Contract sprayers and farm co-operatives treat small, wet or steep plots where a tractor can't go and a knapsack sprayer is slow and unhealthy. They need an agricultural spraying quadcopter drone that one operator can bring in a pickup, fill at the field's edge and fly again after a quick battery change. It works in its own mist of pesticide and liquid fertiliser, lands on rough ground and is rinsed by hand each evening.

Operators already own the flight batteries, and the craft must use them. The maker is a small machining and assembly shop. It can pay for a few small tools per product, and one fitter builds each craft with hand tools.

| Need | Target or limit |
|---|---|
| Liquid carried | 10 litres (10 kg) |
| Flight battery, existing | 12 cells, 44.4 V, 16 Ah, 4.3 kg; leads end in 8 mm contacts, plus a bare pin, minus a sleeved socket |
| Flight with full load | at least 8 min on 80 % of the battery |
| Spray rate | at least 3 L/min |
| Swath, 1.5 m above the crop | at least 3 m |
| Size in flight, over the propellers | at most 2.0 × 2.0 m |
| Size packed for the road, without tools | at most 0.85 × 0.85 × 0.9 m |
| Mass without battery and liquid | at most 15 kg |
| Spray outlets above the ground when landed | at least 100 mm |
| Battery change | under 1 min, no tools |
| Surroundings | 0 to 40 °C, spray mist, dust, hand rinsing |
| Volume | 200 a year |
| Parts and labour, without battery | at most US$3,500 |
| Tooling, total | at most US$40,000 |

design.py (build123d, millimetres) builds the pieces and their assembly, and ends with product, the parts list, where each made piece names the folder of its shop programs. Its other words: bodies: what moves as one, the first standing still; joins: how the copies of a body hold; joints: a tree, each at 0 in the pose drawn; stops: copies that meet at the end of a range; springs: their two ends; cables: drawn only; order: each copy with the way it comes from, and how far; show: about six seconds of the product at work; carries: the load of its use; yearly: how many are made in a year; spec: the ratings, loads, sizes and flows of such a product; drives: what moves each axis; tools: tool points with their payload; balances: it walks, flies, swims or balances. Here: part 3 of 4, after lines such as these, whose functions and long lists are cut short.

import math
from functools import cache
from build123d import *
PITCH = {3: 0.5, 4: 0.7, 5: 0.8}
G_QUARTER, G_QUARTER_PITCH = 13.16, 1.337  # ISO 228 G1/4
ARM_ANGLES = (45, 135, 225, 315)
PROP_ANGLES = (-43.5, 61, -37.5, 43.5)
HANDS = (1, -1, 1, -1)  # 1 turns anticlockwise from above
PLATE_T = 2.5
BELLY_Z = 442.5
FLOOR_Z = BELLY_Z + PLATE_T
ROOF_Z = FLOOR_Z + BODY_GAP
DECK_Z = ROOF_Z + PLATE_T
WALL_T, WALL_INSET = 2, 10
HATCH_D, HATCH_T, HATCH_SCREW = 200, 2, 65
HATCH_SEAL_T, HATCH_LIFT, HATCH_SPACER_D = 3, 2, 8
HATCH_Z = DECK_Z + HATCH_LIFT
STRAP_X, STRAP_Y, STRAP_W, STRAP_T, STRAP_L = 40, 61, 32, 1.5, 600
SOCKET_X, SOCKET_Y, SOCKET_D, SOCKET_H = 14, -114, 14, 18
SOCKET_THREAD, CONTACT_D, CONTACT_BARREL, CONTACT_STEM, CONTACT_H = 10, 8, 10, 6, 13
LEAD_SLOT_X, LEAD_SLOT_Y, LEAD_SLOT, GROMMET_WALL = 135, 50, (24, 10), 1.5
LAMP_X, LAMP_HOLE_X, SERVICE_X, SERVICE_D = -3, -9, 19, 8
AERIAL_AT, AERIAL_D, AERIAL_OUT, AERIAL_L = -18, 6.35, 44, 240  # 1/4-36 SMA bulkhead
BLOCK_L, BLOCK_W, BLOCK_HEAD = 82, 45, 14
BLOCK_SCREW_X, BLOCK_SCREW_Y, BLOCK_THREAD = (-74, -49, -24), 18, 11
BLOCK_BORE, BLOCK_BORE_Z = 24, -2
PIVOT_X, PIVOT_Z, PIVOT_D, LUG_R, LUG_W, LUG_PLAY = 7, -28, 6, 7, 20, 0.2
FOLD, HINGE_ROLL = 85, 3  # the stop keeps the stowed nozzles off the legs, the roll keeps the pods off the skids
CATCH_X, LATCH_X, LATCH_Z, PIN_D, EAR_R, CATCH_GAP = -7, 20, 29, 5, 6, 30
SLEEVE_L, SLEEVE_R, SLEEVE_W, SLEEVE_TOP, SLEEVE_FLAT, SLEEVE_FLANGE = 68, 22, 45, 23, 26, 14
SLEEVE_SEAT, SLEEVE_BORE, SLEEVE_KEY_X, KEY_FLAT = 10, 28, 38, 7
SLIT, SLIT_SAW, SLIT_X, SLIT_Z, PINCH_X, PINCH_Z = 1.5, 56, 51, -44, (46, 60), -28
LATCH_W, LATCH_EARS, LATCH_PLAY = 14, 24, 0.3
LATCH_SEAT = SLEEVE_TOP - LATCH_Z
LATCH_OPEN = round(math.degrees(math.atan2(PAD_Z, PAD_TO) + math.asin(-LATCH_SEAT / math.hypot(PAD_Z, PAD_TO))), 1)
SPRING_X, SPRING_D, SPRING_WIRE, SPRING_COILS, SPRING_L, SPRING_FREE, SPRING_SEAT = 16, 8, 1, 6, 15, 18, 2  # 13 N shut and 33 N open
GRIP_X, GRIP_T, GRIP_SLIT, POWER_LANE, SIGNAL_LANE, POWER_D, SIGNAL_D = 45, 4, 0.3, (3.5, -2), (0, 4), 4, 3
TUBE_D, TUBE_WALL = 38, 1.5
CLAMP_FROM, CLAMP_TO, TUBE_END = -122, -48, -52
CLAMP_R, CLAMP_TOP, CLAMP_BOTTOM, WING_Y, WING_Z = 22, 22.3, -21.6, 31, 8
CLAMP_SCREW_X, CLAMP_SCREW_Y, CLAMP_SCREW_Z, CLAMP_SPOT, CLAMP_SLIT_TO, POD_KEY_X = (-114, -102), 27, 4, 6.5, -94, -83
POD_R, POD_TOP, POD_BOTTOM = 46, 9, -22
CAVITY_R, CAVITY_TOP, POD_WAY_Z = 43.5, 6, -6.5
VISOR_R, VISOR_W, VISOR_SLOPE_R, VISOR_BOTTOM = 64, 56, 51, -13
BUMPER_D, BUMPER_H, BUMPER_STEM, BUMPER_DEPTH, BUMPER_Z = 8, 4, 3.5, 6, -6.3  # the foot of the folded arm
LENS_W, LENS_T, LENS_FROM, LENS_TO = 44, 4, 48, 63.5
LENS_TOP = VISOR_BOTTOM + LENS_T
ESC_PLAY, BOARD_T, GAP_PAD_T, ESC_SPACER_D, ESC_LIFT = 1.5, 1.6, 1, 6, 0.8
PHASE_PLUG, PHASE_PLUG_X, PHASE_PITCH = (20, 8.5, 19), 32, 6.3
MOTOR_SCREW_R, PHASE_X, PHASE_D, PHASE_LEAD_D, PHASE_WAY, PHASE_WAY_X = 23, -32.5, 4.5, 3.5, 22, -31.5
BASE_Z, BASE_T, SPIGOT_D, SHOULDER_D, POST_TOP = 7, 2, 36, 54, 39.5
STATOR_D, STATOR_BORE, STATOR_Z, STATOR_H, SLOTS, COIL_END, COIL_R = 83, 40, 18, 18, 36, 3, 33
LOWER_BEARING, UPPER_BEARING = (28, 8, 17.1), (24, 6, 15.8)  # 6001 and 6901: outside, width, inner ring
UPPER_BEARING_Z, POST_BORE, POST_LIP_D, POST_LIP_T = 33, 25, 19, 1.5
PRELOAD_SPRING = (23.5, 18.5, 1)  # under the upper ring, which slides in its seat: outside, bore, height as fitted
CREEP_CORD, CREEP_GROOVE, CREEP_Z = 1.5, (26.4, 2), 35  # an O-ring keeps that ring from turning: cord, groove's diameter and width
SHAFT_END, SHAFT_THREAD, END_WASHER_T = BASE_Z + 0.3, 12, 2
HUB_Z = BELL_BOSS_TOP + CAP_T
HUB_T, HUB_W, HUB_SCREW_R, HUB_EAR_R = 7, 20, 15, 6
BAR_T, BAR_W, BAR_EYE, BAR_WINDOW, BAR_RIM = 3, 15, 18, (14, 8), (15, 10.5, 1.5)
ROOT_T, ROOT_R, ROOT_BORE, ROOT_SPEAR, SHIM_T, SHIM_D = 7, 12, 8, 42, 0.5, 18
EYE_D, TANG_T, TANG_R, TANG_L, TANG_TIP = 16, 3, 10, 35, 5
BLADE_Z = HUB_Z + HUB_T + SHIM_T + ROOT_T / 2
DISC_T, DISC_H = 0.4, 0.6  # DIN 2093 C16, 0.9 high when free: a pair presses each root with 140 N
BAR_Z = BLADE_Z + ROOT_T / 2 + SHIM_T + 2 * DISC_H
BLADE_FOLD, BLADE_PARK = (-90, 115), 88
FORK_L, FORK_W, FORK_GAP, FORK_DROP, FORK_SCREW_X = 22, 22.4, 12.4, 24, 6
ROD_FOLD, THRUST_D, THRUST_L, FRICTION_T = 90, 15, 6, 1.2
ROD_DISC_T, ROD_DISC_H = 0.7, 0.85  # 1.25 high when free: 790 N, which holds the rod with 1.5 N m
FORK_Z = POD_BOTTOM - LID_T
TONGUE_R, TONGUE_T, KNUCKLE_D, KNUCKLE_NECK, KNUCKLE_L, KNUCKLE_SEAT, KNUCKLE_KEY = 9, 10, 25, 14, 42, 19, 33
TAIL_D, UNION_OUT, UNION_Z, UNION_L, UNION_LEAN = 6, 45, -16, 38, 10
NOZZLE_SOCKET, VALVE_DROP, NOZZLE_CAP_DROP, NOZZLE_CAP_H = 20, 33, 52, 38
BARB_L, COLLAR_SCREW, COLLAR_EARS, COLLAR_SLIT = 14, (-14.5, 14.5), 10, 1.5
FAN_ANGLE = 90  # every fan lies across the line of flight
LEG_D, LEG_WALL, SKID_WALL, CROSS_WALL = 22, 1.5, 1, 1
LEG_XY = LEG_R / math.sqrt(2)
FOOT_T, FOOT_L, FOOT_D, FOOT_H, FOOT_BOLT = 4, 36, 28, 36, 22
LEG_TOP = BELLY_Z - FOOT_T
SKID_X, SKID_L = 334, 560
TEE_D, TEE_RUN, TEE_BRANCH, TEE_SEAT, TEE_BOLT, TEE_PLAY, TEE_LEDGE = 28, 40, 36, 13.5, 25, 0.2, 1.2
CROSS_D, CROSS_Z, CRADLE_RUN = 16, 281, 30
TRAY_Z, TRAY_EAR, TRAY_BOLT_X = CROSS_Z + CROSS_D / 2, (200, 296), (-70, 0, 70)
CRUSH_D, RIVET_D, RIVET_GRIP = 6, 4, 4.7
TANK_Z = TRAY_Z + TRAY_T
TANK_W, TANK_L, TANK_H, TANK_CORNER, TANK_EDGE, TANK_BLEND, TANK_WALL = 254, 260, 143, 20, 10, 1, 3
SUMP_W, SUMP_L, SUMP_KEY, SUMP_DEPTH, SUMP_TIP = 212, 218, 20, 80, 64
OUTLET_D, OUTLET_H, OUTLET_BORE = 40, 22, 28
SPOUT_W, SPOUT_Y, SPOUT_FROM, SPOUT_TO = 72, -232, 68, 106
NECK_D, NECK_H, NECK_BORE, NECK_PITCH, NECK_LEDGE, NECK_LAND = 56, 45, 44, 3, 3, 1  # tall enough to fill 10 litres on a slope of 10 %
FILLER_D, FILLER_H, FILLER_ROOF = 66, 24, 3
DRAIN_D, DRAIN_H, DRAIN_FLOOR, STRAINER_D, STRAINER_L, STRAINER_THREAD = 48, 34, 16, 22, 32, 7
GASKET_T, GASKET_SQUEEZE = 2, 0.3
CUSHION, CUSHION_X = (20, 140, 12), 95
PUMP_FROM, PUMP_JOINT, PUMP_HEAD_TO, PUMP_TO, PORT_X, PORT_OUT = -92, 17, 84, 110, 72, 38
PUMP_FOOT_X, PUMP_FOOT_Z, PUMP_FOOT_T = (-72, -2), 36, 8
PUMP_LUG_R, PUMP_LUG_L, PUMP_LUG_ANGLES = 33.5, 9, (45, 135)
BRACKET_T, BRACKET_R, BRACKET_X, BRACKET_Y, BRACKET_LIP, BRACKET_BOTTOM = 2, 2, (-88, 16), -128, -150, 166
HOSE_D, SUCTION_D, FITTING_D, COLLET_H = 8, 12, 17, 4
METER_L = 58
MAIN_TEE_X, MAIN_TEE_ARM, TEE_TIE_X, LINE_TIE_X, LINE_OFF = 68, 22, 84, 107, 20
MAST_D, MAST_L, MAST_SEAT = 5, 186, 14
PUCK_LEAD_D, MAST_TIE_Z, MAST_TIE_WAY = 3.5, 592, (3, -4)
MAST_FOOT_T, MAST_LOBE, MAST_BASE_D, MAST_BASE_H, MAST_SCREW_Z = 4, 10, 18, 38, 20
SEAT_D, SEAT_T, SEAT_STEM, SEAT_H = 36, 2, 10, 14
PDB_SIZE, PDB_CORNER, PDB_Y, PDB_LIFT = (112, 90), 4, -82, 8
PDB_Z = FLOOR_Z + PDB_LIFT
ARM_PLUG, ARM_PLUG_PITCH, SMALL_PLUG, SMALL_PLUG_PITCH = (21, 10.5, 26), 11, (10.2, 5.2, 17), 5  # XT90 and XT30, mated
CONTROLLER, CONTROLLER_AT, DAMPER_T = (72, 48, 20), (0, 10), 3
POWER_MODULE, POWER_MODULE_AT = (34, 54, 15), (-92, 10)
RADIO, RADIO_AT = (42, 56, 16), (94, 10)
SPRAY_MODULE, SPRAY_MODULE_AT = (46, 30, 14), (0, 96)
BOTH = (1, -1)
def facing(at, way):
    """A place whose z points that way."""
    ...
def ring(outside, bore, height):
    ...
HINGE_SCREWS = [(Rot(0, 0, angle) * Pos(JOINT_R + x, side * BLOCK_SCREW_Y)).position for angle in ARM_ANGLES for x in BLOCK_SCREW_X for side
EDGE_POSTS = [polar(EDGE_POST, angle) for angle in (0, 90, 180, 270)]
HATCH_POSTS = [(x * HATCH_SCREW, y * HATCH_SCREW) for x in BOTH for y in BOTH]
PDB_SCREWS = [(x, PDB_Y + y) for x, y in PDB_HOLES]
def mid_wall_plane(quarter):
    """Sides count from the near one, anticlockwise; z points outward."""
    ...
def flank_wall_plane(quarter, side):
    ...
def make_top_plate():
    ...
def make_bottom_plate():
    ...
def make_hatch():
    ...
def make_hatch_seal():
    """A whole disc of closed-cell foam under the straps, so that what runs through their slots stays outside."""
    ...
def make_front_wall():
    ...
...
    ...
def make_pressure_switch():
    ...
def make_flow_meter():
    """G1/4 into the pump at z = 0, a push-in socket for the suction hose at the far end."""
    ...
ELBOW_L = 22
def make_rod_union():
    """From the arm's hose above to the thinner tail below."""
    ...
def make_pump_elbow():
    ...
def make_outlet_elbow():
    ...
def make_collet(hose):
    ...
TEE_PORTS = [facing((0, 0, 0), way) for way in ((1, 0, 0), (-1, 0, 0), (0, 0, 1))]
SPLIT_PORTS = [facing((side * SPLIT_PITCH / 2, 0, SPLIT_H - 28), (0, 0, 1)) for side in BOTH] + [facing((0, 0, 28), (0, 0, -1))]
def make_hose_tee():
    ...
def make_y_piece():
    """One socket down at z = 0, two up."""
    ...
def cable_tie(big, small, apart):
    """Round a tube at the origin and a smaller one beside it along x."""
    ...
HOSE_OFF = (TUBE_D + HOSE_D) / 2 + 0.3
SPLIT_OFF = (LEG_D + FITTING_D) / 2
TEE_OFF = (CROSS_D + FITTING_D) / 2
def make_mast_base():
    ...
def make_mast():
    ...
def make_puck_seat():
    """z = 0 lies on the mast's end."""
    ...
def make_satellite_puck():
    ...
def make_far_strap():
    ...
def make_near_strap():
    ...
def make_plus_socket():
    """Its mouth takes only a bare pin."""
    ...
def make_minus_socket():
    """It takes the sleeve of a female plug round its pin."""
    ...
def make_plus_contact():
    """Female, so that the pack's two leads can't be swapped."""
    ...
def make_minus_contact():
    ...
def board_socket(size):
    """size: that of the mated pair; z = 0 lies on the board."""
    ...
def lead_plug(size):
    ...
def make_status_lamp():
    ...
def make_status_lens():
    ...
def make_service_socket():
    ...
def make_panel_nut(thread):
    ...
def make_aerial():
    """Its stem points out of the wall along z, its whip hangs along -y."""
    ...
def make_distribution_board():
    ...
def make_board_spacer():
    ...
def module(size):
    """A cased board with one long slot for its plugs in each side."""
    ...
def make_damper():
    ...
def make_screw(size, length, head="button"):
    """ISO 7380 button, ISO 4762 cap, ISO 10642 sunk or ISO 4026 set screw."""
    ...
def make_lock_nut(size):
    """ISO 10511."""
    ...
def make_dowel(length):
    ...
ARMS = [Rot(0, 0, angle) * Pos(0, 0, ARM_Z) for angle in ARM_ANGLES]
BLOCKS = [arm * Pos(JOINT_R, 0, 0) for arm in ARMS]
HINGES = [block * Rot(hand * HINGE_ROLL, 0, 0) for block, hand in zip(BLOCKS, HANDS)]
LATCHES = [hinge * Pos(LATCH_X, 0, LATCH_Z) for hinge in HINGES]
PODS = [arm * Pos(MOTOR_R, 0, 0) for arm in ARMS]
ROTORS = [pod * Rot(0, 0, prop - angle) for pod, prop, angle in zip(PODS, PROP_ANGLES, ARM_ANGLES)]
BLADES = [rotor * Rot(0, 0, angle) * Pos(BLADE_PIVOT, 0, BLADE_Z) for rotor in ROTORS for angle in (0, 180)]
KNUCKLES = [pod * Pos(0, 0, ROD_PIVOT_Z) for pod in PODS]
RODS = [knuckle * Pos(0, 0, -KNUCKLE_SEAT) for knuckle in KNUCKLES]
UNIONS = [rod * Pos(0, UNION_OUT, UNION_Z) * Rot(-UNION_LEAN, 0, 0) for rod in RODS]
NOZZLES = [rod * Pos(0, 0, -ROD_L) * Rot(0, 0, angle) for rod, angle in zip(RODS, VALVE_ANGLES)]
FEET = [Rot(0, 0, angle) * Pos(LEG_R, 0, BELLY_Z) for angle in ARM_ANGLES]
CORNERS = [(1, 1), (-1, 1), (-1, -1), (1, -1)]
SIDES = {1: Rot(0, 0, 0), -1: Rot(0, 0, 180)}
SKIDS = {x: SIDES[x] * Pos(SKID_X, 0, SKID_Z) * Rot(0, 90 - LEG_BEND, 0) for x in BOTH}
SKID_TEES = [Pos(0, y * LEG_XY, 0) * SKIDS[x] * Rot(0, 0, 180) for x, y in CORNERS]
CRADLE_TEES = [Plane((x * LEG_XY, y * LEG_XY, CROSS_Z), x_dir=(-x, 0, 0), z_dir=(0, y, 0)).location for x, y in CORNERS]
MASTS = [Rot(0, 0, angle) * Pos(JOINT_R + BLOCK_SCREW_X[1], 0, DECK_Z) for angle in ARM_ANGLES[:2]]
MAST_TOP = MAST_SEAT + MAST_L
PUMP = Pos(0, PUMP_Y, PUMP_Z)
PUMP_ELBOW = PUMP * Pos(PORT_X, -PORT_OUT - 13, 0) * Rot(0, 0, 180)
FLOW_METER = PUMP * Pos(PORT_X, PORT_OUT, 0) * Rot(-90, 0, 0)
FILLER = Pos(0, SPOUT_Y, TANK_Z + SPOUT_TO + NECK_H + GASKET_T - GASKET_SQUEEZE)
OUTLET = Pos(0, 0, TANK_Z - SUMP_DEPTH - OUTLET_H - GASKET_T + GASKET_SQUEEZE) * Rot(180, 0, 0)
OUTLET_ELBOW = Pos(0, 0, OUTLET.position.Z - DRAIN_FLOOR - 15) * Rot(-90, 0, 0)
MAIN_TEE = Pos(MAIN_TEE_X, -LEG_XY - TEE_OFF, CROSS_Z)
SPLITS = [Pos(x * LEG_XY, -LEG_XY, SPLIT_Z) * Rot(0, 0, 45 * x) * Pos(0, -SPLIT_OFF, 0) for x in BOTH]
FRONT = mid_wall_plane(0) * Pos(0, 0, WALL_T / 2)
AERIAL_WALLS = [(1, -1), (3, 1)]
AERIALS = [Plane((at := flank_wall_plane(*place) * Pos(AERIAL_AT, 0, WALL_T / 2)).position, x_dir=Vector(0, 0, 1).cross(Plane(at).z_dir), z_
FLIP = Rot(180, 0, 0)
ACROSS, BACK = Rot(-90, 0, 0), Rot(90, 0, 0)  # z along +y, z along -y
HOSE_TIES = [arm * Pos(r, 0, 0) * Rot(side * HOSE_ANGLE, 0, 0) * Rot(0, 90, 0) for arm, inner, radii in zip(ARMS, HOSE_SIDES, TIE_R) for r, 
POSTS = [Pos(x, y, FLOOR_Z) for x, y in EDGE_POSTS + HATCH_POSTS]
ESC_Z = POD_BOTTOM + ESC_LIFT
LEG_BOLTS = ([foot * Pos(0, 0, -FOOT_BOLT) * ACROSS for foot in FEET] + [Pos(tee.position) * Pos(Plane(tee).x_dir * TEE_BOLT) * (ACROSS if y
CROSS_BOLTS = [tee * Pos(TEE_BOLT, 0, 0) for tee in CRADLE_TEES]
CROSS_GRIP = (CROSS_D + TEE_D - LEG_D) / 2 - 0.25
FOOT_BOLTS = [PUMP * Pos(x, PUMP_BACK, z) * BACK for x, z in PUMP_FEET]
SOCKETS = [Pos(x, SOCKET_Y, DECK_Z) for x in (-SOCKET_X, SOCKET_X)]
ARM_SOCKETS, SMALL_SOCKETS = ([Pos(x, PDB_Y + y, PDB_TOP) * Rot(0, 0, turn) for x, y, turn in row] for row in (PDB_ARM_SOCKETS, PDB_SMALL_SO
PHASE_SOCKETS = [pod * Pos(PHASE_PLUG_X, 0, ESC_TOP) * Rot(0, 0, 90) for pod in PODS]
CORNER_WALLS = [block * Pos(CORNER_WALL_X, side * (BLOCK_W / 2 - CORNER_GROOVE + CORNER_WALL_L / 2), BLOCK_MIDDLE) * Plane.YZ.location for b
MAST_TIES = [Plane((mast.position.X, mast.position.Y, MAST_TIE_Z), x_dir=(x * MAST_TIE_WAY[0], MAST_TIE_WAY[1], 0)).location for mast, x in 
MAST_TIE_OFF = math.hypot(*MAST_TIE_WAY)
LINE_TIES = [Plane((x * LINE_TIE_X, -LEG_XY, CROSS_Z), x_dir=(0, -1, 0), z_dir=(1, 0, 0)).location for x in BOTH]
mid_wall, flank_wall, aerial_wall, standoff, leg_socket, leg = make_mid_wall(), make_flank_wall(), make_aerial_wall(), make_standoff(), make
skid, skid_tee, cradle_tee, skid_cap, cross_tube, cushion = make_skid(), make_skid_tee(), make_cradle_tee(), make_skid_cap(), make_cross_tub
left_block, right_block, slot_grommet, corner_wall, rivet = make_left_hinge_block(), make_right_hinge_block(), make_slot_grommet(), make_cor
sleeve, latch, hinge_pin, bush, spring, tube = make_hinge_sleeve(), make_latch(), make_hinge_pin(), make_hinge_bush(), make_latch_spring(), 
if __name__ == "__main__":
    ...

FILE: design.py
    cable_grip, grommet, phase_grommet, lid_gasket, pod_foot, lamp_strip = make_cable_grip(), make_block_grommet(), make_phase_grommet(), make_lid_gasket(), make_pod_foot(), make_lamp_strip()
    pod, lid, lens, controller, gap_pad = make_motor_pod(), make_pod_lid(), make_lamp_lens(), make_speed_controller(), make_gap_pad()
    base, stator, winding, magnets, bell, cover, shaft = make_stator_base(), make_stator(), make_winding(), make_magnet_ring(), make_bell(), make_rain_cover(), make_rotor_shaft()
    spacer, bell_spacer, end_washer, preload_spring, creep_ring = make_bearing_spacer(), make_bell_spacer(), make_end_washer(), ring(*PRELOAD_SPRING), make_creep_ring()
    lower_inner, lower_outer, upper_inner, upper_outer = make_inner_ring(LOWER_BEARING), make_outer_ring(LOWER_BEARING), make_inner_ring(UPPER_BEARING), make_outer_ring(UPPER_BEARING)
    hub, bar, blade_bush, shim, eye, left_blade, right_blade = make_prop_hub(), make_hub_bar(), make_blade_bush(), make_blade_shim(), make_blade_eye(), make_left_blade(), make_right_blade()
    fork, knuckle, rod, union, nozzle, nozzle_cap, nozzle_tip = make_rod_fork(), make_rod_knuckle(), make_nozzle_rod(), make_rod_union(), make_nozzle_body(), make_nozzle_cap(), make_nozzle_tip()
    collet, y_piece, hose_tie, leg_tie = make_collet(HOSE_D), make_y_piece(), cable_tie(TUBE_D, HOSE_D + 0.6, HOSE_OFF), cable_tie(LEG_D, FITTING_D, SPLIT_OFF)
    tail_collet, line_tie, mast_tie = make_collet(TAIL_D), cable_tie(2 * CROSS_GRIP, HOSE_D + 0.6, LINE_OFF), cable_tie(MAST_D, PUCK_LEAD_D + 0.3, MAST_TIE_OFF)
    mast_base, mast, seat, puck, aerial, aerial_nut, socket_nut = make_mast_base(), make_mast(), make_puck_seat(), make_satellite_puck(), make_aerial(), make_panel_nut(AERIAL_D), make_panel_nut(SOCKET_D)
    catch_pin, latch_pin, washer, board_spacer = make_dowel(BLOCK_W), make_dowel(LATCH_EARS), ring(10, 5.3, 1), make_board_spacer()
    blade_spring, rod_spring = disc_spring(EYE_D, ROOT_BORE + 0.2, DISC_T, DISC_H), disc_spring(THRUST_D, 5.2, ROD_DISC_T, ROD_DISC_H)
    thrust_sleeve, friction_washer, tray_washer = ring(THRUST_D, 5.3, THRUST_L), ring(THRUST_D, 5.3, FRICTION_T), ring(9, 4.3, 0.8)
    controller_spacer, crush_spacer, hatch_spacer = ring(ESC_SPACER_D, 3.2, ESC_LIFT), ring(CRUSH_D, 4.3, CROSS_D), ring(HATCH_SPACER_D, 4.3, HATCH_LIFT)
    (arm_socket, arm_plug), (small_socket, small_plug), (phase_socket, phase_plug) = ((board_socket(size), lead_plug(size)) for size in (ARM_PLUG, SMALL_PLUG, PHASE_PLUG))
    assembly = Compound(children=[
        Pos(0, 0, BELLY_Z) * make_bottom_plate(),  # Bottom plate-1
        *[Pos(x * LEAD_SLOT_X, y * LEAD_SLOT_Y, BELLY_Z) * slot_grommet for x, y in CORNERS],  # Slot grommet
        Pos(0, 0, ROOF_Z) * make_top_plate(),  # Top plate-1
        Pos(0, 0, HATCH_Z) * make_hatch(),  # Hatch-1
        Pos(0, 0, HATCH_Z - HATCH_SEAL_T) * make_hatch_seal(),  # Hatch seal-1
        *[Pos(x, y, DECK_Z) * hatch_spacer for x, y in HATCH_POSTS],  # Hatch spacer
        mid_wall_plane(0) * make_front_wall(),  # Front wall-1
        *[mid_wall_plane(quarter) * mid_wall for quarter in (1, 2, 3)],  # Mid wall
        *[flank_wall_plane(quarter, side) * flank_wall for quarter in range(4) for side in BOTH if (quarter, side) not in AERIAL_WALLS],  # Flank wall
        *[flank_wall_plane(*place) * aerial_wall for place in AERIAL_WALLS],  # Aerial wall
        *[place * corner_wall for place in CORNER_WALLS],  # Corner wall
        *[place * standoff for place in POSTS],  # Standoff
        *[Pos(x, y, BELLY_Z) * FLIP * make_screw(4, 10) for x, y in EDGE_POSTS + HATCH_POSTS + [(p.X, p.Y) for k, p in enumerate(HINGE_SCREWS) if k % 6 < 2]],  # Belly screw
        *[Pos(x, y, DECK_Z) * make_screw(4, 10) for x, y in EDGE_POSTS + [(p.X, p.Y) for k, p in enumerate(HINGE_SCREWS) if k not in (2, 3, 8, 9)]],  # Deck screw
        *[Pos(x, y, HATCH_Z + HATCH_T) * make_screw(4, 14) for x, y in HATCH_POSTS],  # Hatch screw
        Pos(0, STRAP_Y, HATCH_Z) * make_far_strap(),  # Far strap-1
        Pos(0, -STRAP_Y, HATCH_Z) * make_near_strap(),  # Near strap-1
        *[place * left_block for place, hand in zip(BLOCKS, HANDS) if hand > 0],  # Left hinge block
        *[place * right_block for place, hand in zip(BLOCKS, HANDS) if hand < 0],  # Right hinge block
        *[place * Pos(-BLOCK_L, 0, BLOCK_BORE_Z) * Plane.YZ.location * grommet for place in BLOCKS],  # Block grommet
        *[place * Pos(CATCH_X, -BLOCK_W / 2, LATCH_Z) * ACROSS * catch_pin for place in HINGES],  # Catch pin
        *[place * Pos(PIVOT_X, BLOCK_W / 2, PIVOT_Z) * ACROSS * hinge_pin for place in HINGES],  # Hinge pin
        *[place * Pos(PIVOT_X, -BLOCK_W / 2 - 0.2, PIVOT_Z) * BACK * washer for place in HINGES],  # Hinge washer
        *[place * Pos(PIVOT_X, -BLOCK_W / 2 - 1.2, PIVOT_Z) * BACK * make_lock_nut(5) for place in HINGES],  # Hinge nut
        *[place * sleeve for place in HINGES],  # Hinge sleeve
        *[place * Pos(PIVOT_X, 0, PIVOT_Z) * turn * Pos(0, 0, LUG_W / 2) * bush for place in HINGES for turn in (ACROSS, BACK)],  # Hinge bush
        *[place * Pos(x, LUG_W / 2, PINCH_Z) * ACROSS * make_screw(4, 20, "cap") for place in HINGES for x in PINCH_X],  # Pinch screw
        *[place * Pos(SLEEVE_KEY_X, 0, 0) * turn * Pos(0, 0, SLEEVE_W / 2) * make_screw(3, 5) for place in HINGES for turn in (ACROSS, BACK)],  # Sleeve screw
        *[place * latch for place in LATCHES],  # Latch
        *[place * Pos(0, -LATCH_EARS / 2, 0) * ACROSS * latch_pin for place in LATCHES],  # Latch pin

        *[place * Pos(SPRING_X, 0, LATCH_SEAT - SPRING_SEAT) * spring for place in LATCHES],  # Latch spring
        *[place * Pos(SLEEVE_SEAT, 0, 0) * Rot(90 - 90 * hand, 0, 0) * tube for place, hand in zip(HINGES, HANDS)],  # Arm tube
        *[place * Plane.YZ.offset(GRIP_X - GRIP_T / 2).location * cable_grip for place in HINGES],  # Cable grip
        *[place * hose_tie for place in HOSE_TIES],  # Hose tie
        *[place * pod for place in PODS],  # Motor pod
        *[place * Pos(x, y, CLAMP_SCREW_Z) * make_screw(3, 14, "cap") for place in PODS for x, y in CLAMP_SCREWS],  # Clamp screw
        *[place * Pos(POD_KEY_X, 0, CLAMP_TOP) * make_screw(4, 6) for place in PODS],  # Pod screw
        *[place * Pos(TUBE_END, 0, POD_WAY_Z) * Plane.YZ.location * grommet for place in PODS],  # Pod grommet
        *[place * Pos(PHASE_WAY_X, 0, CAVITY_TOP) * phase_grommet for place in PODS],  # Phase grommet
        *[place * facing((VISOR_R, 0, BUMPER_Z), (1, 0, 0)) * pod_foot for place in PODS],  # Pod foot
        *[place * Pos(LENS_FROM, 0, LENS_TOP) * lamp_strip for place in PODS],  # Lamp strip
        *[place * Pos(0, 0, VISOR_BOTTOM) * lens for place in PODS],  # Lamp lens
        *[place * Pos(0, 0, POD_BOTTOM) * lid for place in PODS],  # Pod lid
        *[place * Pos(0, 0, POD_BOTTOM) * lid_gasket for place in PODS],  # Lid gasket
        *[place * Pos(x, y, FORK_Z) * FLIP * make_screw(3, 10) for place in PODS for x, y in LID_SCREWS],  # Lid screw
        *[place * Pos(0, 0, POD_BOTTOM) * gap_pad for place in PODS],  # Gap pad
        *[place * Pos(x, y, POD_BOTTOM) * controller_spacer for place in PODS for x, y in ESC_SCREWS],  # Controller spacer
        *[place * Pos(0, 0, ESC_Z) * controller for place in PODS],  # Speed controller
        *[place * Pos(x, y, ESC_Z + BOARD_T) * make_screw(3, 6) for place in PODS for x, y in ESC_SCREWS],  # Controller screw
        *[place * phase_socket for place in PHASE_SOCKETS],  # Phase socket
        *[place * phase_plug for place in PHASE_SOCKETS],  # Phase plug
        *[place * base for place in PODS],  # Stator base
        *[place * Pos(x, y, CAVITY_TOP) * FLIP * make_screw(4, 10, "cap") for place in PODS for x, y in MOTOR_SCREWS],  # Motor screw
        *[place * stator for place in PODS],  # Stator
        *[place * winding for place in PODS],  # Winding
        *[place * Pos(0, 0, BASE_Z) * lower_outer for place in PODS],  # Lower bearing outer
        *[place * Pos(0, 0, BASE_Z) * lower_inner for place in ROTORS],  # Lower bearing inner
        *[place * Pos(0, 0, UPPER_BEARING_Z) * upper_outer for place in PODS],  # Upper bearing outer
        *[place * Pos(0, 0, UPPER_BEARING_Z) * upper_inner for place in ROTORS],  # Upper bearing inner
        *[place * Pos(0, 0, UPPER_BEARING_Z - PRELOAD_SPRING[2]) * preload_spring for place in PODS],  # Bearing spring
        *[place * Pos(0, 0, CREEP_Z) * creep_ring for place in PODS],  # Creep ring
        *[place * Pos(0, 0, BASE_Z + LOWER_BEARING[1]) * spacer for place in ROTORS],  # Bearing spacer
        *[place * Pos(0, 0, UPPER_BEARING_Z + UPPER_BEARING[1]) * bell_spacer for place in ROTORS],  # Bell spacer
        *[place * shaft for place in ROTORS],  # Rotor shaft
        *[place * Pos(0, 0, BASE_Z - END_WASHER_T) * end_washer for place in ROTORS],  # End washer
        *[place * Pos(0, 0, BASE_Z - END_WASHER_T) * FLIP * make_screw(5, 12) for place in ROTORS],  # Shaft screw
        *[place * bell for place in ROTORS],  # Bell
        *[place * magnets for place in ROTORS],  # Magnet ring
        *[place * cover for place in ROTORS],  # Rain cover
        *[place * Pos(0, 0, HUB_Z) * hub for place in ROTORS],  # Prop hub
        *[place * Pos(x, y, HUB_Z + HUB_T) * make_screw(4, 14, "cap") for place in ROTORS for x, y in HUB_SCREWS],  # Hub screw
        *[place * Pos(0, 0, BAR_Z) * bar for place in ROTORS],  # Hub bar
        *[place * Pos(0, 0, -ROOT_T / 2 - SHIM_T) * blade_bush for place in BLADES],  # Blade bush
        *[place * Pos(0, 0, z) * shim for place in BLADES for z in (-ROOT_T / 2 - SHIM_T, ROOT_T / 2)],  # Blade shim
        *[place * Pos(0, 0, ROOT_T / 2 + SHIM_T + DISC_H) * Rot(turn, 0, 0) * blade_spring for place in BLADES for turn in (180, 0)],  # Disc spring
        *[place * Pos(0, 0, BAR_Z + BAR_T - BLADE_Z) * make_screw(5, 18) for place in BLADES],  # Blade screw
        *[place * left_blade for k, place in enumerate(BLADES) if HANDS[k // 2] > 0],  # Left blade
        *[place * right_blade for k, place in enumerate(BLADES) if HANDS[k // 2] < 0],  # Right blade
        *[place * eye for place in BLADES],  # Blade eye
        *[place * fork for place in KNUCKLES],  # Rod fork
        *[place * Pos(side * FORK_SCREW_X, 0, POD_BOTTOM) * make_screw(4, 12, "sunk") for place in PODS for side in BOTH],  # Fork screw
        *[place * turn * Pos(0, 0, TONGUE_T / 2) * friction_washer for place in KNUCKLES for turn in (ACROSS, BACK)],  # Friction washer
        *[place * ACROSS * Pos(0, 0, FORK_GAP / 2) * thrust_sleeve for place in KNUCKLES],  # Thrust sleeve
        *[place * ACROSS * Pos(0, 0, FORK_GAP / 2 + THRUST_L) * make_screw(5, 35) for place in KNUCKLES],  # Rod bolt
        *[place * BACK * Pos(0, 0, FORK_W / 2) * rod_spring for place in KNUCKLES],  # Rod disc spring
        *[place * BACK * Pos(0, 0, FORK_W / 2 + ROD_DISC_H) * make_lock_nut(5) for place in KNUCKLES],  # Rod nut
        *[place * knuckle for place in KNUCKLES],  # Rod knuckle
        *[place * rod for place in RODS],  # Nozzle rod
        *[place * facing((-KNUCKLE_D / 2, 0, -KNUCKLE_KEY), (-1, 0, 0)) * make_screw(3, 5) for place in KNUCKLES],  # Knuckle screw
        *[place * union for place in UNIONS],  # Rod union
        *[place * Pos(0, 0, UNION_L / 2) * collet for place in UNIONS],  # Union collet
        *[place * FLIP * Pos(0, 0, UNION_L / 2) * tail_collet for place in UNIONS],  # Tail collet
        *[place * nozzle for place in NOZZLES],  # Nozzle body
        *[place * Pos(COLLAR_SCREW[0], COLLAR_EARS / 2, COLLAR_SCREW[1]) * ACROSS * make_screw(3, 10) for place in NOZZLES],  # Collar screw
        *[place * Pos(0, 0, -NOZZLE_CAP_DROP) * Rot(0, 0, 90) * nozzle_cap for place in NOZZLES],  # Nozzle cap
        *[Pos(place.position) * Pos(0, 0, -NOZZLE_CAP_DROP) * Rot(0, 0, FAN_ANGLE) * nozzle_tip for place in NOZZLES],  # Nozzle tip
        *[place * leg_socket for place in FEET],  # Leg socket
        *[place * Pos(x, y, -FOOT_T) * FLIP * make_screw(4, 16) for place in FEET for x, y in FOOT_SCREWS],  # Socket screw
        *[Pos(x * LEG_XY, y * LEG_XY, LEG_TOP) * SIDES[x] * leg for x, y in CORNERS],  # Leg
        *[SKIDS[x] * skid for x in BOTH],  # Skid
        *[SKIDS[x] * turn * Pos(0, 0, SKID_L / 2) * skid_cap for x in BOTH for turn in (ACROSS, BACK)],  # Skid cap
        *[place * skid_tee for place in SKID_TEES],  # Skid tee
        *[place * Pos(0, 0, TEE_D / 2) * rivet for place in SKID_TEES],  # Skid rivet
        *[place * cradle_tee for place in CRADLE_TEES],  # Cradle tee
        *[place * Pos(0, 0, TEE_D / 2 - (0.25 if 4 <= k < 8 else 0)) * make_screw(4, 35) for k, place in enumerate(LEG_BOLTS)],  # Leg bolt
        *[place * FLIP * Pos(0, 0, TEE_D / 2 - (0.25 if 4 <= k < 8 else 0)) * make_lock_nut(4) for k, place in enumerate(LEG_BOLTS)],  # Leg nut
        *[Pos(0, y * LEG_XY, CROSS_Z) * cross_tube for y in BOTH],  # Cross tube
        *[place * Pos(0, 0, CROSS_GRIP) * make_screw(4, 30) for place in CROSS_BOLTS],  # Cross bolt
        *[place * FLIP * Pos(0, 0, CROSS_GRIP) * make_lock_nut(4) for place in CROSS_BOLTS],  # Cross nut
        Pos(0, 0, TRAY_Z) * make_tank_tray(),  # Tank tray-1
        *[Pos(x, y, TRAY_Z - CROSS_D) * crush_spacer for x, y in TRAY_BOLTS],  # Crush spacer
        *[Pos(x, y, TANK_Z) * make_screw(4, 25) for x, y in PLAIN_BOLTS],  # Tray bolt
        *[Pos(x, y, TANK_Z) * make_screw(4, 30) for x, y in BRACKET_BOLTS],  # Bracket bolt
        *[Pos(x, y, TRAY_Z - CROSS_D) * FLIP * tray_washer for x, y in PLAIN_BOLTS],  # Tray washer
        *[Pos(x, y, TRAY_Z - CROSS_D - (BRACKET_T if (x, y) in BRACKET_BOLTS else 0.8)) * FLIP * make_lock_nut(4) for x, y in TRAY_BOLTS],  # Tray nut
        Pos(0, 0, TANK_Z) * make_tank(),  # Tank-1
        Pos(0, 0, TANK_Z + TANK_H) * make_breather(),  # Breather-1
        Pos(0, SPOUT_Y, TANK_Z + SPOUT_TO) * make_filler_neck(),  # Filler neck-1
        Pos(0, 0, TANK_Z - SUMP_DEPTH) * FLIP * make_outlet_neck(),  # Outlet neck-1
        *[Pos(side * CUSHION_X, 0, BELLY_Z - CUSHION[2]) * cushion for side in BOTH],  # Tank cushion
        FILLER * make_filler_cap(),  # Filler cap-1
        FILLER * Pos(0, 0, -GASKET_T) * make_filler_gasket(),  # Filler gasket-1
        OUTLET * make_outlet_cap(),  # Outlet cap-1
        OUTLET * Pos(0, 0, -GASKET_T) * make_outlet_gasket(),  # Outlet gasket-1
        OUTLET * FLIP * make_strainer(),  # Strainer-1
        OUTLET_ELBOW * make_outlet_elbow(),  # Outlet elbow-1
        OUTLET_ELBOW * Pos(0, 0, ELBOW_L) * make_collet(SUCTION_D),  # Outlet elbow collet-1
        Pos(0, BRACKET_Y, TRAY_Z - CROSS_D) * make_pump_bracket(),  # Pump bracket-1
        PUMP * make_pump_motor(),  # Pump motor-1
        PUMP * make_pump_rotor(),  # Pump rotor-1
        PUMP * make_pump_head(),  # Pump head-1
        PUMP * make_pressure_switch(),  # Pressure switch-1
        *[PUMP * lug * Pos(0, 0, PUMP_LUG_L) * make_screw(3, 16) for lug in PUMP_LUGS],  # Pump head screw
        *[place * Pos(0, 0, PUMP_FOOT_T) * make_screw(4, 16) for place in FOOT_BOLTS],  # Pump bolt
        *[place * FLIP * Pos(0, 0, BRACKET_T) * make_lock_nut(4) for place in FOOT_BOLTS],  # Pump nut
        FLOW_METER * make_flow_meter(),  # Flow meter-1
        FLOW_METER * Pos(0, 0, METER_L) * make_collet(SUCTION_D),  # Flow meter collet-1
        PUMP_ELBOW * make_pump_elbow(),  # Pump elbow-1
        PUMP_ELBOW * Pos(0, 0, ELBOW_L) * collet,  # Pump elbow collet-1
        MAIN_TEE * make_hose_tee(),  # Hose tee-1
        *[MAIN_TEE * port * Pos(0, 0, MAIN_TEE_ARM) * collet for port in TEE_PORTS],  # Tee collet
        Plane((TEE_TIE_X, -LEG_XY, CROSS_Z), x_dir=(0, -1, 0), z_dir=(1, 0, 0)).location * cable_tie(CROSS_D, FITTING_D, TEE_OFF),  # Tee tie-1
        *[place * line_tie for place in LINE_TIES],  # Line tie
        *[place * y_piece for place in SPLITS],  # Y piece
        *[place * port * Pos(0, 0, 28) * collet for place in SPLITS for port in SPLIT_PORTS],  # Y collet
        *[place * Pos(0, SPLIT_OFF, 12) * Rot(0, 0, -90) * leg_tie for place in SPLITS],  # Leg tie
        *[place * mast_base for place in MASTS],  # Mast base
        *[place * Pos(0, side * BLOCK_SCREW_Y, MAST_FOOT_T) * make_screw(4, 16) for place in MASTS for side in BOTH],  # Mast screw
        *[place * facing((-MAST_D / 2 - 6, 0, MAST_SCREW_Z), (-1, 0, 0)) * make_screw(3, 6, "set") for place in MASTS],  # Mast set screw
        *[place * Pos(0, 0, MAST_SEAT) * mast for place in MASTS],  # Mast
        *[place * mast_tie for place in MAST_TIES],  # Mast tie
        *[place * Pos(0, 0, MAST_TOP) * seat for place in MASTS],  # Puck seat
        *[Pos(place.position) * Pos(0, 0, MAST_TOP + SEAT_T) * puck for place in MASTS],  # Satellite puck
        SOCKETS[0] * make_plus_socket(),  # Plus socket-1
        SOCKETS[1] * make_minus_socket(),  # Minus socket-1
        *[place * Pos(0, 0, -PLATE_T) * FLIP * socket_nut for place in SOCKETS],  # Socket nut
        SOCKETS[0] * make_plus_contact(),  # Plus contact-1
        SOCKETS[1] * make_minus_contact(),  # Minus contact-1
        FRONT * Pos(LAMP_X, 0, 0) * make_status_lamp(),  # Status lamp-1
        FRONT * Pos(LAMP_X, 0, 0) * make_status_lens(),  # Status lens-1
        FRONT * Pos(SERVICE_X, 0, 0) * make_service_socket(),  # Service socket-1
        FRONT * Pos(SERVICE_X, 0, -WALL_T) * FLIP * make_panel_nut(SERVICE_D),  # Service nut-1
        *[place * aerial for place in AERIALS],  # Aerial
        *[place * Pos(0, 0, -WALL_T) * FLIP * aerial_nut for place in AERIALS],  # Aerial nut
        Pos(0, PDB_Y, PDB_Z) * make_distribution_board(),  # Distribution board-1
        *[place * arm_socket for place in ARM_SOCKETS],  # Arm socket
        *[place * arm_plug for place in ARM_SOCKETS],  # Arm plug
        *[place * small_socket for place in SMALL_SOCKETS],  # Supply socket
        *[place * small_plug for place in SMALL_SOCKETS],  # Supply plug
        *[Pos(x, y, FLOOR_Z) * board_spacer for x, y in PDB_SCREWS],  # Board spacer
        *[Pos(x, y, BELLY_Z) * FLIP * make_screw(3, 6) for x, y in PDB_SCREWS],  # Spacer screw
        *[Pos(x, y, PDB_Z + BOARD_T) * make_screw(3, 5) for x, y in PDB_SCREWS],  # Board screw
        Pos(*CONTROLLER_AT, FLOOR_Z) * make_damper(),  # Damper-1
        Pos(*CONTROLLER_AT, FLOOR_Z + DAMPER_T) * module(CONTROLLER),  # Flight controller-1
        Pos(*POWER_MODULE_AT, FLOOR_Z) * module(POWER_MODULE),  # Power module-1
        Pos(*RADIO_AT, FLOOR_Z) * module(RADIO),  # Radio-1
        Pos(*SPRAY_MODULE_AT, FLOOR_Z) * module(SPRAY_MODULE),  # Spray module-1
    ])


# The product

CARBON = "phenolic laminate"
ALLOY, BLACK, SILVER, STEEL = "aluminium 6061-T6", "black anodised", "aluminium", "stainless steel"
WEAVE, DARK, BLUE, YELLOW, AMBER = "#35343c plastic", "#1c1c20 plastic", "#2a78e0 plastic", "#f7e200 plastic", "#e8b400 plastic"
NUMBERS = (1, 2, 3, 4)


def made(name, material, finish, **more):
    return {name: {"folder": name.lower().replace(" ", "_"), "material": material, "finish": finish, **more}}


def bought(name, what, finish, material, grams, **more):
    return {name: {"bought": what, "finish": finish, "material": material, "grams": grams, **more}}


def standard(what, *names):
    return {name: {"bought": what, "finish": STEEL} for name in names}


def thread(male, size, pitch, start, end):
    return {"male": male, "d": size, "pitch": pitch, "from": list(start), "to": list(end)}


def named(piece, *numbers):
    return [f"{piece}-{n}" for n in numbers]


def every(piece, count):
    return named(piece, *range(1, count + 1))


def of(arm, piece, each=1):
    """The copies of a piece on one arm."""
    return named(piece, *range((arm - 1) * each + 1, arm * each + 1))


def handed(arm, piece, each=1):
    """The copies of a piece that has a left and a right form."""
    return of((arm + 1) // 2, f"{'Left' if HANDS[arm - 1] > 0 else 'Right'} {piece}", each)


def copy_of(arm, piece):
    return handed(arm, "hinge block")[0] if piece == "Hinge block" else f"{piece}-{arm}"


def at(place, x=0, y=0, z=0):
    return [round(v, 3) for v in (place * Pos(x, y, z)).position]


def way(place, x=0, y=0, z=0):
    return [round(v, 5) for v in ((place * Pos(x, y, z)).position - place.position).normalized()]


def hubs_square(turned=0, arms=NUMBERS):
    """Each hub stands square to its arm, so that its blades can lie along it."""
    return {f"rotor {n}": turned + HANDS[n - 1] * ((ARM_ANGLES[n - 1] - PROP_ANGLES[n - 1]) % 180 - 90) for n in arms}


def blades_in(angle, arms=NUMBERS):
    """Both blades of a rotor swing toward the body."""
    inward = lambda k: -1 if Plane(BLADES[k]).y_dir.dot(Plane(ARMS[k // 2]).x_dir) * HANDS[k // 2] > 0 else 1
    return {f"blade {k // 2 + 1}{'ab'[k % 2]}": angle * inward(k) for k in range(8) if k // 2 + 1 in arms}


PUMP_UNIT = "brushless motor 44 V 60 W with controller, diaphragm pump head 5 L/min and pressure switch"
STATOR_UNIT = "frameless outrunner motor stator 83 x 18, 36 slots, 100 rpm/V, 44 V 36 A 1600 W"
NOZZLE_UNIT = "anti-drip nozzle body with 20 mm collar, quarter-turn cap and 110-03 flat-fan tip"  # 1.2 L/min at 3 bar; four pass 3.6 L/min at 1.7 bar
METER_UNIT = "turbine flow meter G1/4 and 12 mm push-in, 0.3 to 6 L/min, 5 V"
G_MALE = lambda start, end: [thread(True, G_QUARTER, G_QUARTER_PITCH, start, end)]

PIECES = {}

for entry in (
    *[made(name, CARBON, WEAVE) for name in ("Bottom plate", "Top plate", "Hatch", "Front wall", "Mid wall", "Flank wall", "Aerial wall", "Corner wall", "Arm tube", "Nozzle rod")],
    *[made(name, ALLOY, BLACK) for name in ("Motor pod", "Pod lid", "Stator base", "Bell", "Rain cover", "Rod fork", "Rod knuckle", "Leg socket", "Tank tray", "Leg", "Skid", "Cross tube", "Mast base", "Puck seat")],
    *[made(name, ALLOY, SILVER) for name in ("Left hinge block", "Right hinge block", "Hinge sleeve", "Latch", "Bearing spacer")],
    *[made(name, "aluminium 7075-T6", BLACK) for name in ("Prop hub", "Hub bar", "Blade eye")],
    made("Hinge pin", "stainless steel 17-4PH", STEEL),  # turned, then hardened to H900
    *[made(name, "stainless steel 303", STEEL) for name in ("Rotor shaft", "Bell spacer", "End washer", "Blade bush")],
    *[made(name, "PA6-GF30", "#43424f plastic") for name in ("Left blade", "Right blade")],
    *[made(name, "PA6-GF30", DARK) for name in ("Skid tee", "Cradle tee")],
    *[made(name, "rubber FKM", "black rubber") for name in ("Filler gasket", "Outlet gasket")],
    *[made(name, "foam", "black foam") for name in ("Tank cushion", "Damper", "Hatch seal")],
    *[made(name, "FR4", "#1d6b35 plastic") for name in ("Speed controller", "Distribution board")],
    made("Standoff", ALLOY, "red anodised"), made("Mast", "aluminium 7075-T6", SILVER), made("Pump bracket", "aluminium 5052-H32", BLACK),
    *[made(name, "rubber EPDM", "black rubber") for name in ("Cable grip", "Block grommet", "Phase grommet", "Lid gasket")], made("Pod grommet", "rubber EPDM", "black rubber", folder="block_grommet"),
    made("Latch spring", "stainless steel 304", STEEL), made("Lamp lens", "PC", "clear"), made("Gap pad", "silicone", "#8fb4d8 plastic"),
    made("Tank", "HDPE", YELLOW),
    *[made(name, "HDPE", YELLOW, threads=[thread(True, size, NECK_PITCH, (0, 0, height), (0, 0, 0))]) for name, size, height in (("Filler neck", NECK_D, NECK_H), ("Outlet neck", OUTLET_D, OUTLET_H))],
    made("Filler cap", "HDPE", "white plastic", threads=[thread(False, NECK_D, NECK_PITCH, (0, 0, FILLER_ROOF - FILLER_H), (0, 0, -5))]),
    made("Outlet cap", "acetal (POM)", "white plastic", threads=[thread(False, OUTLET_D, NECK_PITCH, (0, 0, DRAIN_FLOOR - DRAIN_H), (0, 0, -5)), thread(False, G_QUARTER, G_QUARTER_PITCH, (0, 0, DRAIN_FLOOR), (0, 0, 0))]),
    standard("ISO7380 M3x5", "Sleeve screw", "Knuckle screw", "Board screw"), standard("ISO7380 M3x6", "Controller screw", "Spacer screw"), standard("ISO7380 M3x10", "Lid screw", "Collar screw"), standard("ISO7380 M3x16", "Pump head screw"),
    standard("ISO7380 M4x6", "Pod screw"), standard("ISO7380 M4x10", "Belly screw", "Deck screw"), standard("ISO7380 M4x14", "Hatch screw"), standard("ISO7380 M4x16", "Socket screw", "Mast screw", "Pump bolt"),
    standard("ISO7380 M4x25", "Tray bolt"), standard("ISO7380 M4x30", "Cross bolt", "Bracket bolt"), standard("ISO7380 M4x35", "Leg bolt"), standard("ISO7380 M5x12", "Shaft screw"), standard("ISO7380 M5x18", "Blade screw"),
    standard("ISO7380 M5x35", "Rod bolt"), standard("ISO4762 M3x14", "Clamp screw"), standard("ISO4762 M4x10", "Motor screw"), standard("ISO4762 M4x14", "Hub screw"),
    standard("ISO4762 M4x20", "Pinch screw"), standard("ISO10642 M4x12", "Fork screw"), standard("ISO4026 M3x6", "Mast set screw"),
    standard("ISO7089 M4", "Tray washer"), standard("ISO10511 M4", "Leg nut", "Cross nut", "Tray nut", "Pump nut"),
    standard("ISO7040 M5", "Hinge nut", "Rod nut"), standard("ISO7089 M5", "Hinge washer"), standard("ISO2338 5x24", "Latch pin"),
    standard("BEARING 6001", "Lower bearing outer", "Lower bearing inner"), standard("BEARING 6901", "Upper bearing outer", "Upper bearing inner"),
    standard(f"RIVET {RIVET_D}x{RIVET_GRIP}", "Skid rivet"),  # a blind rivet, set from outside
    {"Creep ring": {"bought": f"ORING {UPPER_BEARING[0]}x{CREEP_CORD}", "material": "rubber FKM"}},
    bought("Friction washer", "nylon washer DIN 9021, 5.3 x 15 x 1.2", DARK, "PA6", 0.2),
    bought("Bearing spring", "wave spring 18.5 x 23.5, 1.8 high when free, 40 N", STEEL, "stainless spring steel 301", 0.4),
    bought("Rod disc spring", "disc spring 15 x 5.2 x 0.7, 790 N", STEEL, "stainless spring steel 301", 0.85),
    bought("Hatch spacer", "nylon spacer 4.3 x 8 x 2", DARK, "PA6", 0.1),
    bought("Pod foot", "push-in rubber foot 8 x 4", "black rubber", "rubber EPDM", 0.3),
    bought("Catch pin", "hardened dowel pin ISO 8734 C1, 5 x 45", STEEL, "stainless steel 420", 7),
    bought("Disc spring", "disc spring DIN 2093 C16, 16 x 8.2 x 0.4, 154 N", STEEL, "stainless spring steel 301", 0.45),
    bought("Thrust sleeve", "spacer sleeve 5.3 x 15 x 6", SILVER, ALLOY, 2.5),
    bought("Crush spacer", "spacer sleeve 4.3 x 6 x 16", SILVER, ALLOY, 0.6),
    bought("Controller spacer", "nylon washer 3.2 x 6 x 0.8", "white plastic", "PA6", 0.02),
    bought("Slot grommet", "oval rubber grommet for a slot 24 x 10 in 2.5 mm", "black rubber", "rubber EPDM", 1),
    bought("Breather", "weld-in float breather valve 12 mm", "white plastic", "HDPE", 3),
    bought("Hinge bush", "flanged polymer plain bush 6 x 8 x 8, flange 12 x 1", DARK, "acetal (POM)", 0.3),
    bought("Blade shim", "acetal thrust washer 8 x 18 x 0.5", DARK, "acetal (POM)", 0.15),
    bought("Lamp strip", "LED strip 12 V 0.25 W, three LEDs", "white plastic", "FR4", 0.3),
    bought("Board spacer", "hexagon spacer M3 x 8, tapped through", "brass", "brass C360", 1.4, threads=[thread(False, 3, PITCH[3], (0, 0, PDB_LIFT), (0, 0, 0))]),
    bought("Skid cap", "rubber tube cap 22 mm", "black rubber", "rubber EPDM", 5),
    bought("Stator", STATOR_UNIT, "blackened steel", "electrical steel M270-35A", 290),
    bought("Winding", STATOR_UNIT, "copper", "copper", 105),
    bought("Magnet ring", "frameless outrunner motor rotor 91 x 26, 42 magnets", "black paint", "mild steel S235", 140),
    bought("Nozzle body", NOZZLE_UNIT, DARK, "PA6-GF30", 32, threads=[thread(False, 3, PITCH[3], *[(COLLAR_SCREW[0], -y / 2, COLLAR_SCREW[1]) for y in (COLLAR_SLIT, COLLAR_EARS)])]),
    bought("Nozzle cap", NOZZLE_UNIT, "#10b8f0 plastic", "PA6", 9), bought("Nozzle tip", NOZZLE_UNIT, BLUE, "acetal (POM)", 3),
    *[bought(name, what, finish, "PBT-GF30", grams, **more) for what, parts in {
        "push-in reducing union 8 mm to 6 mm": (("Rod union", DARK, 6, {}), ("Union collet", BLUE, 0.7, {}), ("Tail collet", BLUE, 0.5, {})),
        "push-in elbow 8 mm G1/4": (("Pump elbow", DARK, 16, {"threads": G_MALE((0, -13, 0), (0, -22, 0))}), ("Pump elbow collet", BLUE, 0.7, {})),
        "push-in elbow 12 mm G1/4": (("Outlet elbow", DARK, 24, {"threads": G_MALE((0, -15, 0), (0, -22, 0))}), ("Outlet elbow collet", BLUE, 1, {})),
        "push-in tee 8 mm": (("Hose tee", DARK, 12, {}), ("Tee collet", BLUE, 0.7, {})),
        "push-in Y piece 8 mm": (("Y piece", DARK, 14, {}), ("Y collet", BLUE, 0.7, {}))}.items() for name, finish, grams, more in parts],
    *[bought(name, "cable tie 3.5 mm", DARK, "PA6", 0.6, flexible=True) for name in ("Hose tie", "Leg tie", "Tee tie", "Line tie", "Mast tie")],
    *[bought(name, f"hook-and-loop cinch strap {STRAP_W} x {STRAP_L} mm with buckle", "#2c2c34 fabric", "fabric", 22) for name in ("Far strap", "Near strap")],
    bought("Strainer", "suction strainer G1/4, 22 x 32, 50 mesh", STEEL, "stainless steel 316", 9, threads=G_MALE((0, 0, 0), (0, 0, -STRAINER_THREAD))),
    bought("Pump motor", PUMP_UNIT, "#26262e paint", "aluminium A380", 250), bought("Pump rotor", PUMP_UNIT, "steel", "steel C45", 130), bought("Pressure switch", PUMP_UNIT, DARK, "PA6", 20),
    bought("Pump head", PUMP_UNIT, "#dcdce6 plastic", "PA6", 120, threads=[thread(False, G_QUARTER, G_QUARTER_PITCH, (PORT_X, side * PORT_OUT, 0), (PORT_X, side * (PORT_OUT - 11), 0)) for side in BOTH]
           + [thread(False, 3, PITCH[3], at(lug), at(lug, z=-PUMP_LUG_L)) for lug in PUMP_LUGS]),
    bought("Flow meter", METER_UNIT, "white plastic", "acetal (POM)", 30, threads=G_MALE((0, 0, 0), (0, 0, -9))), bought("Flow meter collet", METER_UNIT, BLUE, "acetal (POM)", 1),
    bought("Satellite puck", "GNSS receiver and compass 82 mm, 5 V", "white plastic", "ASA", 55),
    *[bought(name, f"sealed panel sleeve M14x1 for an 8 mm contact, {kind}", finish, "PA6", 4, threads=[thread(True, SOCKET_D, 1, (0, 0, 0), (0, 0, -SOCKET_THREAD))])
      for name, kind, finish in (("Plus socket", "red", "#d81e28 plastic"), ("Minus socket", "black", DARK))],
    bought("Socket nut", "panel nut M14x1", DARK, "PA6", 0.3, threads=[thread(False, SOCKET_D, 1, (0, 0, 0), (0, 0, 2.5))]),
    bought("Plus contact", "anti-spark DC power inlet 250 A, 8 mm socket on a board stem", "brass", "copper", 18), bought("Minus contact", "DC power inlet 250 A, 8 mm pin on a board stem", "brass", "copper", 19),
    *[bought(f"{name} {end}", f"{what} {kind}", AMBER, "PA6", grams) for name, what, grams in (("Arm", "XT90 keyed connector 90 A,", 7), ("Supply", "XT30 keyed connector 30 A,", 1), ("Phase", "keyed three-pole connector 60 A,", 4))
      for end, kind in (("socket", "board socket"), ("plug", "cable plug"))],
    bought("Status lamp", "status LED module 5 V 0.3 W", DARK, "ABS", 12), bought("Status lens", "status LED module 5 V 0.3 W", "white plastic", "PC", 0.2),
    bought("Service socket", "M8 panel connector, 4 poles, with nut", "blackened steel", "brass C360", 9, threads=[thread(True, SERVICE_D, 0.5, (0, 0, 0), (0, 0, -10))]),
    bought("Service nut", "panel nut M8x0.5", STEEL, "brass C360", 1, threads=[thread(False, SERVICE_D, 0.5, (0, 0, 0), (0, 0, 2.5))]),
    bought("Aerial", "2.4 GHz whip aerial with SMA bulkhead", DARK, "ABS", 22, threads=[thread(True, AERIAL_D, 0.706, (0, 0, 0), (0, 0, -9))]),
    bought("Aerial nut", "SMA panel nut 1/4-36", "brass", "brass C360", 1, threads=[thread(False, AERIAL_D, 0.706, (0, 0, 0), (0, 0, 2.5))]),
    bought("Flight controller", "flight controller with three inertial units and two barometers, 5 V 5 W", "#55585e paint", ALLOY, 87),
    bought("Power module", "power module 11 to 60 V in, 5 V 5 A out", DARK, "ABS", 41),
    bought("Radio", "2.4 GHz control and telemetry radio 5 V", DARK, "ABS", 40),
    bought("Spray module", "spray control module 5 V, pump output and flow input", DARK, "ABS", 22),
):
    PIECES.update(entry)

BODIES, JOINTS, STOPS, SPRINGS, DRIVES = {"frame": ["Bottom plate-1"], "pump rotor": ["Pump rotor-1"]}, [], [], [], []
TAPED = [*[(name, "Bottom plate-1") for name in ("Tank cushion-1", "Tank cushion-2", "Damper-1", "Power module-1", "Radio-1", "Spray module-1")],
         ("Flight controller-1", "Damper-1"), ("Status lamp-1", "Front wall-1"), *zip(every("Satellite puck", 2), every("Puck seat", 2))]
JOINS = [[*pair, "glue"] for pair in TAPED]  # double-sided tape, which is cut through to change a module
JOINS += [[name, "Hatch-1", "tie"] for name in ("Far strap-1", "Near strap-1")]  # threaded through its slots and buckled
JOINS += [[f"{end} gasket-1", f"{end} cap-1", "press"] for end in ("Filler", "Outlet")]  # sprung into the relief behind the thread
JOINS += [[name, "Tank-1", "weld"] for name in ("Filler neck-1", "Outlet neck-1", "Breather-1")]
JOINS += [[copy, "Distribution board-1", "solder"] for copy in ("Plus contact-1", "Minus contact-1", *every("Arm socket", 4), *every("Supply socket", 2))]
JOINS += [[f"{kind} plug-{n}", f"{kind} socket-{n}", "press"] for kind, count in (("Arm", 4), ("Supply", 2), ("Phase", 4)) for n in NUMBERS[:count]]  # held by their sprung pins
JOINS += [["Tee tie-1", "Cross tube-2", "tie"], ["Tee tie-1", "Hose tee-1", "tie"]]
JOINS += [[copy, "Bottom plate-1", "snap"] for copy in every("Slot grommet", 4)]
for n in (1, 2):
    JOINS += [[f"Puck seat-{n}", f"Mast-{n}", "glue"], [f"Leg tie-{n}", f"Leg-{5 - n}", "tie"], [f"Leg tie-{n}", f"Y piece-{n}", "tie"]]
    JOINS += [[f"Mast tie-{n}", f"Mast-{n}", "tie"], [f"Line tie-{n}", f"Cradle tee-{5 - n}", "tie"]]
    JOINS += [[cap, f"Skid-{n}", "press"] for cap in of(n, "Skid cap", 2)]
for n, hinge, latch_at, pod_at, knuckle_at in zip(NUMBERS, HINGES, LATCHES, PODS, KNUCKLES):
    gather = lambda counts: [copy for piece, each in counts.items() for copy in of(n, piece, each)]
    BODIES[f"arm {n}"] = gather({"Arm tube": 1, "Cable grip": 1, "Lamp strip": 1, "Hinge sleeve": 1, "Hinge bush": 2, "Pinch screw": 2, "Sleeve screw": 2, "Latch pin": 1, "Latch spring": 1, "Hose tie": 2, "Motor pod": 1, "Clamp screw": 4, "Pod screw": 1,
                                 "Pod grommet": 1, "Phase grommet": 1, "Pod foot": 1, "Lid gasket": 1, "Phase socket": 1, "Phase plug": 1, "Bearing spring": 1, "Creep ring": 1,
                                 "Lamp lens": 1, "Pod lid": 1, "Lid screw": 6, "Gap pad": 1, "Controller spacer": 4, "Speed controller": 1, "Controller screw": 4, "Stator base": 1, "Motor screw": 4, "Stator": 1, "Winding": 1,
                                 "Lower bearing outer": 1, "Upper bearing outer": 1, "Rod fork": 1, "Fork screw": 2, "Friction washer": 2, "Thrust sleeve": 1, "Rod bolt": 1, "Rod disc spring": 1, "Rod nut": 1})
    BODIES[f"latch {n}"] = of(n, "Latch")
    BODIES[f"rotor {n}"] = gather({"Bell": 1, "Magnet ring": 1, "Rotor shaft": 1, "Lower bearing inner": 1, "Upper bearing inner": 1, "Bearing spacer": 1, "Bell spacer": 1, "End washer": 1, "Shaft screw": 1,
                                   "Rain cover": 1, "Prop hub": 1, "Hub screw": 4, "Hub bar": 1, "Blade bush": 2, "Blade shim": 4, "Disc spring": 4, "Blade screw": 2})
    BODIES[f"rod {n}"] = gather(dict.fromkeys(("Rod knuckle", "Knuckle screw", "Nozzle rod", "Rod union", "Union collet", "Tail collet", "Nozzle body", "Collar screw", "Nozzle cap", "Nozzle tip"), 1))
    across, hand = way(hinge, y=1), HANDS[n - 1]
    # On its skids the craft folds to 60 degrees, where the pods rest on their rubber feet. Lifted, the arms swing to their stops, and it is set down on those feet.
    # The latch is pressed only to start the fold
    JOINTS += [{"name": f"fold {n}", "type": "hinge", "on": "frame", "moves": f"arm {n}", "at": at(hinge, PIVOT_X, 0, PIVOT_Z), "axis": across, "range": [0, FOLD],
                "after": {f"latch {n}": LATCH_OPEN, f"rod {n}": ROD_FOLD, **hubs_square(arms=[n]), **blades_in(BLADE_PARK, [n])}, "lifted": True, "holds_by": [f"Latch-{n}", f"Catch pin-{n}"]},
               {"name": f"latch {n}", "type": "hinge", "on": f"arm {n}", "moves": f"latch {n}", "at": at(latch_at), "axis": across, "range": [0, LATCH_OPEN]},
               {"name": f"rotor {n}", "type": "hinge", "on": f"arm {n}", "moves": f"rotor {n}", "at": at(pod_at, z=STATOR_Z), "axis": [0, 0, hand]},
               {"name": f"rod {n}", "type": "hinge", "on": f"arm {n}", "moves": f"rod {n}", "at": at(knuckle_at), "axis": way(knuckle_at, y=1), "range": [0, ROD_FOLD], "holds_by": [f"Friction washer-{2 * n}", f"Rod knuckle-{n}"]}]
    for k, blade in enumerate(handed(n, "blade", 2), 1):
        eye_copy = f"Blade eye-{2 * n + k - 2}"
        BODIES[f"blade {n}{'ab'[k - 1]}"] = [blade, eye_copy]
        JOINS.append([blade, eye_copy, "overmould"])
        JOINTS.append({"name": f"blade {n}{'ab'[k - 1]}", "type": "hinge", "on": f"rotor {n}", "moves": f"blade {n}{'ab'[k - 1]}", "at": at(BLADES[2 * n + k - 3]), "axis": [0, 0, hand], "range": list(BLADE_FOLD),
                       "holds_by": [f"Blade shim-{4 * n + 2 * k - 4}", eye_copy]})
    STOPS += [{"joint": f"{joint} {n}", "at": angle, "between": [copy_of(n, a), copy_of(n, b)]}
              for joint, end, a, b in (("fold", FOLD, "Hinge sleeve", "Hinge block"), ("latch", LATCH_OPEN, "Latch", "Hinge sleeve"), ("rod", ROD_FOLD, "Rod knuckle", "Rod fork")) for angle in (0, end)]
    SPRINGS.append({"copy": f"Latch spring-{n}", "from": [f"arm {n}", at(latch_at, SPRING_X, 0, LATCH_SEAT - SPRING_SEAT)], "to": [f"latch {n}", at(latch_at, SPRING_X, 0, LATCH_SEAT - SPRING_SEAT + SPRING_L)]})
    # 36 A and 58 A at 100 rpm/V; the speed is that of a full pack off load, under the propeller it is 4200 rpm
    DRIVES.append({"joint": f"rotor {n}", "by": [f"Stator-{n}", f"Magnet ring-{n}"], "rated": 3.4, "peak": 5.5, "speed": 30000, "brake": False})
    JOINS += [[copy_of(n, a), copy_of(n, b), how] for a, b, how in (
        ("Catch pin", "Hinge block", "press"), ("Latch pin", "Hinge sleeve", "press"), ("Arm tube", "Hinge sleeve", "clamp"), ("Arm tube", "Motor pod", "clamp"), ("Cable grip", "Arm tube", "press"), ("Block grommet", "Hinge block", "press"),
        ("Pod grommet", "Motor pod", "press"), ("Phase grommet", "Motor pod", "press"), ("Pod foot", "Motor pod", "press"), ("Lamp strip", "Motor pod", "glue"), ("Lamp lens", "Motor pod", "glue"), ("Phase socket", "Speed controller", "solder"),
        ("Stator", "Stator base", "glue"), ("Magnet ring", "Bell", "glue"), ("Lower bearing outer", "Stator base", "press"), ("Nozzle rod", "Rod knuckle", "glue"), ("Nozzle body", "Nozzle rod", "clamp"))]
    JOINS += [[copy, copy_of(n, "Hinge block"), "glue"] for copy in of(n, "Corner wall", 2)]  # bedded in the sealant that runs along all the walls' seams
    JOINS += [[copy, f"Hinge sleeve-{n}", "press"] for copy in of(n, "Hinge bush", 2)] + [[copy, f"Arm tube-{n}", "tie"] for copy in of(n, "Hose tie", 2)]
    # Thread locker; the other screws in tapped holes have it too
    JOINS += [[copy, f"{into}-{n}", "glue"] for screw, each, into in (("Shaft screw", 1, "Rotor shaft"), ("Blade screw", 2, "Prop hub"), ("Hub screw", 4, "Bell"), ("Motor screw", 4, "Stator base")) for copy in of(n, screw, each)]
JOINTS.append({"name": "pump", "type": "hinge", "on": "frame", "moves": "pump rotor", "at": at(PUMP), "axis": [1, 0, 0]})
DRIVES.append({"joint": "pump", "by": ["Pump motor-1", "Pump rotor-1"], "rated": 0.19, "peak": 0.4, "speed": 18000, "brake": False})


# Order of assembly

ABOVE, BELOW, NEAR, FAR, RIGHT = [0, 0, 1], [0, 0, -1], [0, -1, 0], [0, 1, 0], [1, 0, 0]


def put(copies, side=None, travel=60):
    copies = [copies] if isinstance(copies, str) else copies
    return {"put": copies, "from": side, "travel": travel} if side else {"put": copies}


def group(name, steps, side, travel):
    return [{"group": name, "steps": steps}, put(f"@{name}", side, travel)]


def bolted(bolt, nut, place):
    return [put(bolt, way(place, z=1)), put(nut, way(place, z=-1), 12)]


def gear_side(x):
    n = 1 if x > 0 else 2
    steps = [put(f"Skid-{n}")]
    for k, (side, y) in enumerate(CORNERS, 1):
        if side == x:
            steps += [put(f"Skid tee-{k}", [0, y, 0], 180), put(f"Skid rivet-{k}", way(SKID_TEES[k - 1], z=1), 20), put(f"Leg-{k}", way(SKID_TEES[k - 1], x=1), 40),
                      *bolted(f"Leg bolt-{k + 4}", f"Leg nut-{k + 4}", LEG_BOLTS[k + 3]), put(f"Cradle tee-{k}", ABOVE, 190), *bolted(f"Leg bolt-{k + 8}", f"Leg nut-{k + 8}", LEG_BOLTS[k + 7])]
    return steps + [put(f"Skid cap-{2 * n - 1}", [0, x, 0], 30), put(f"Skid cap-{2 * n}", [0, -x, 0], 30)]
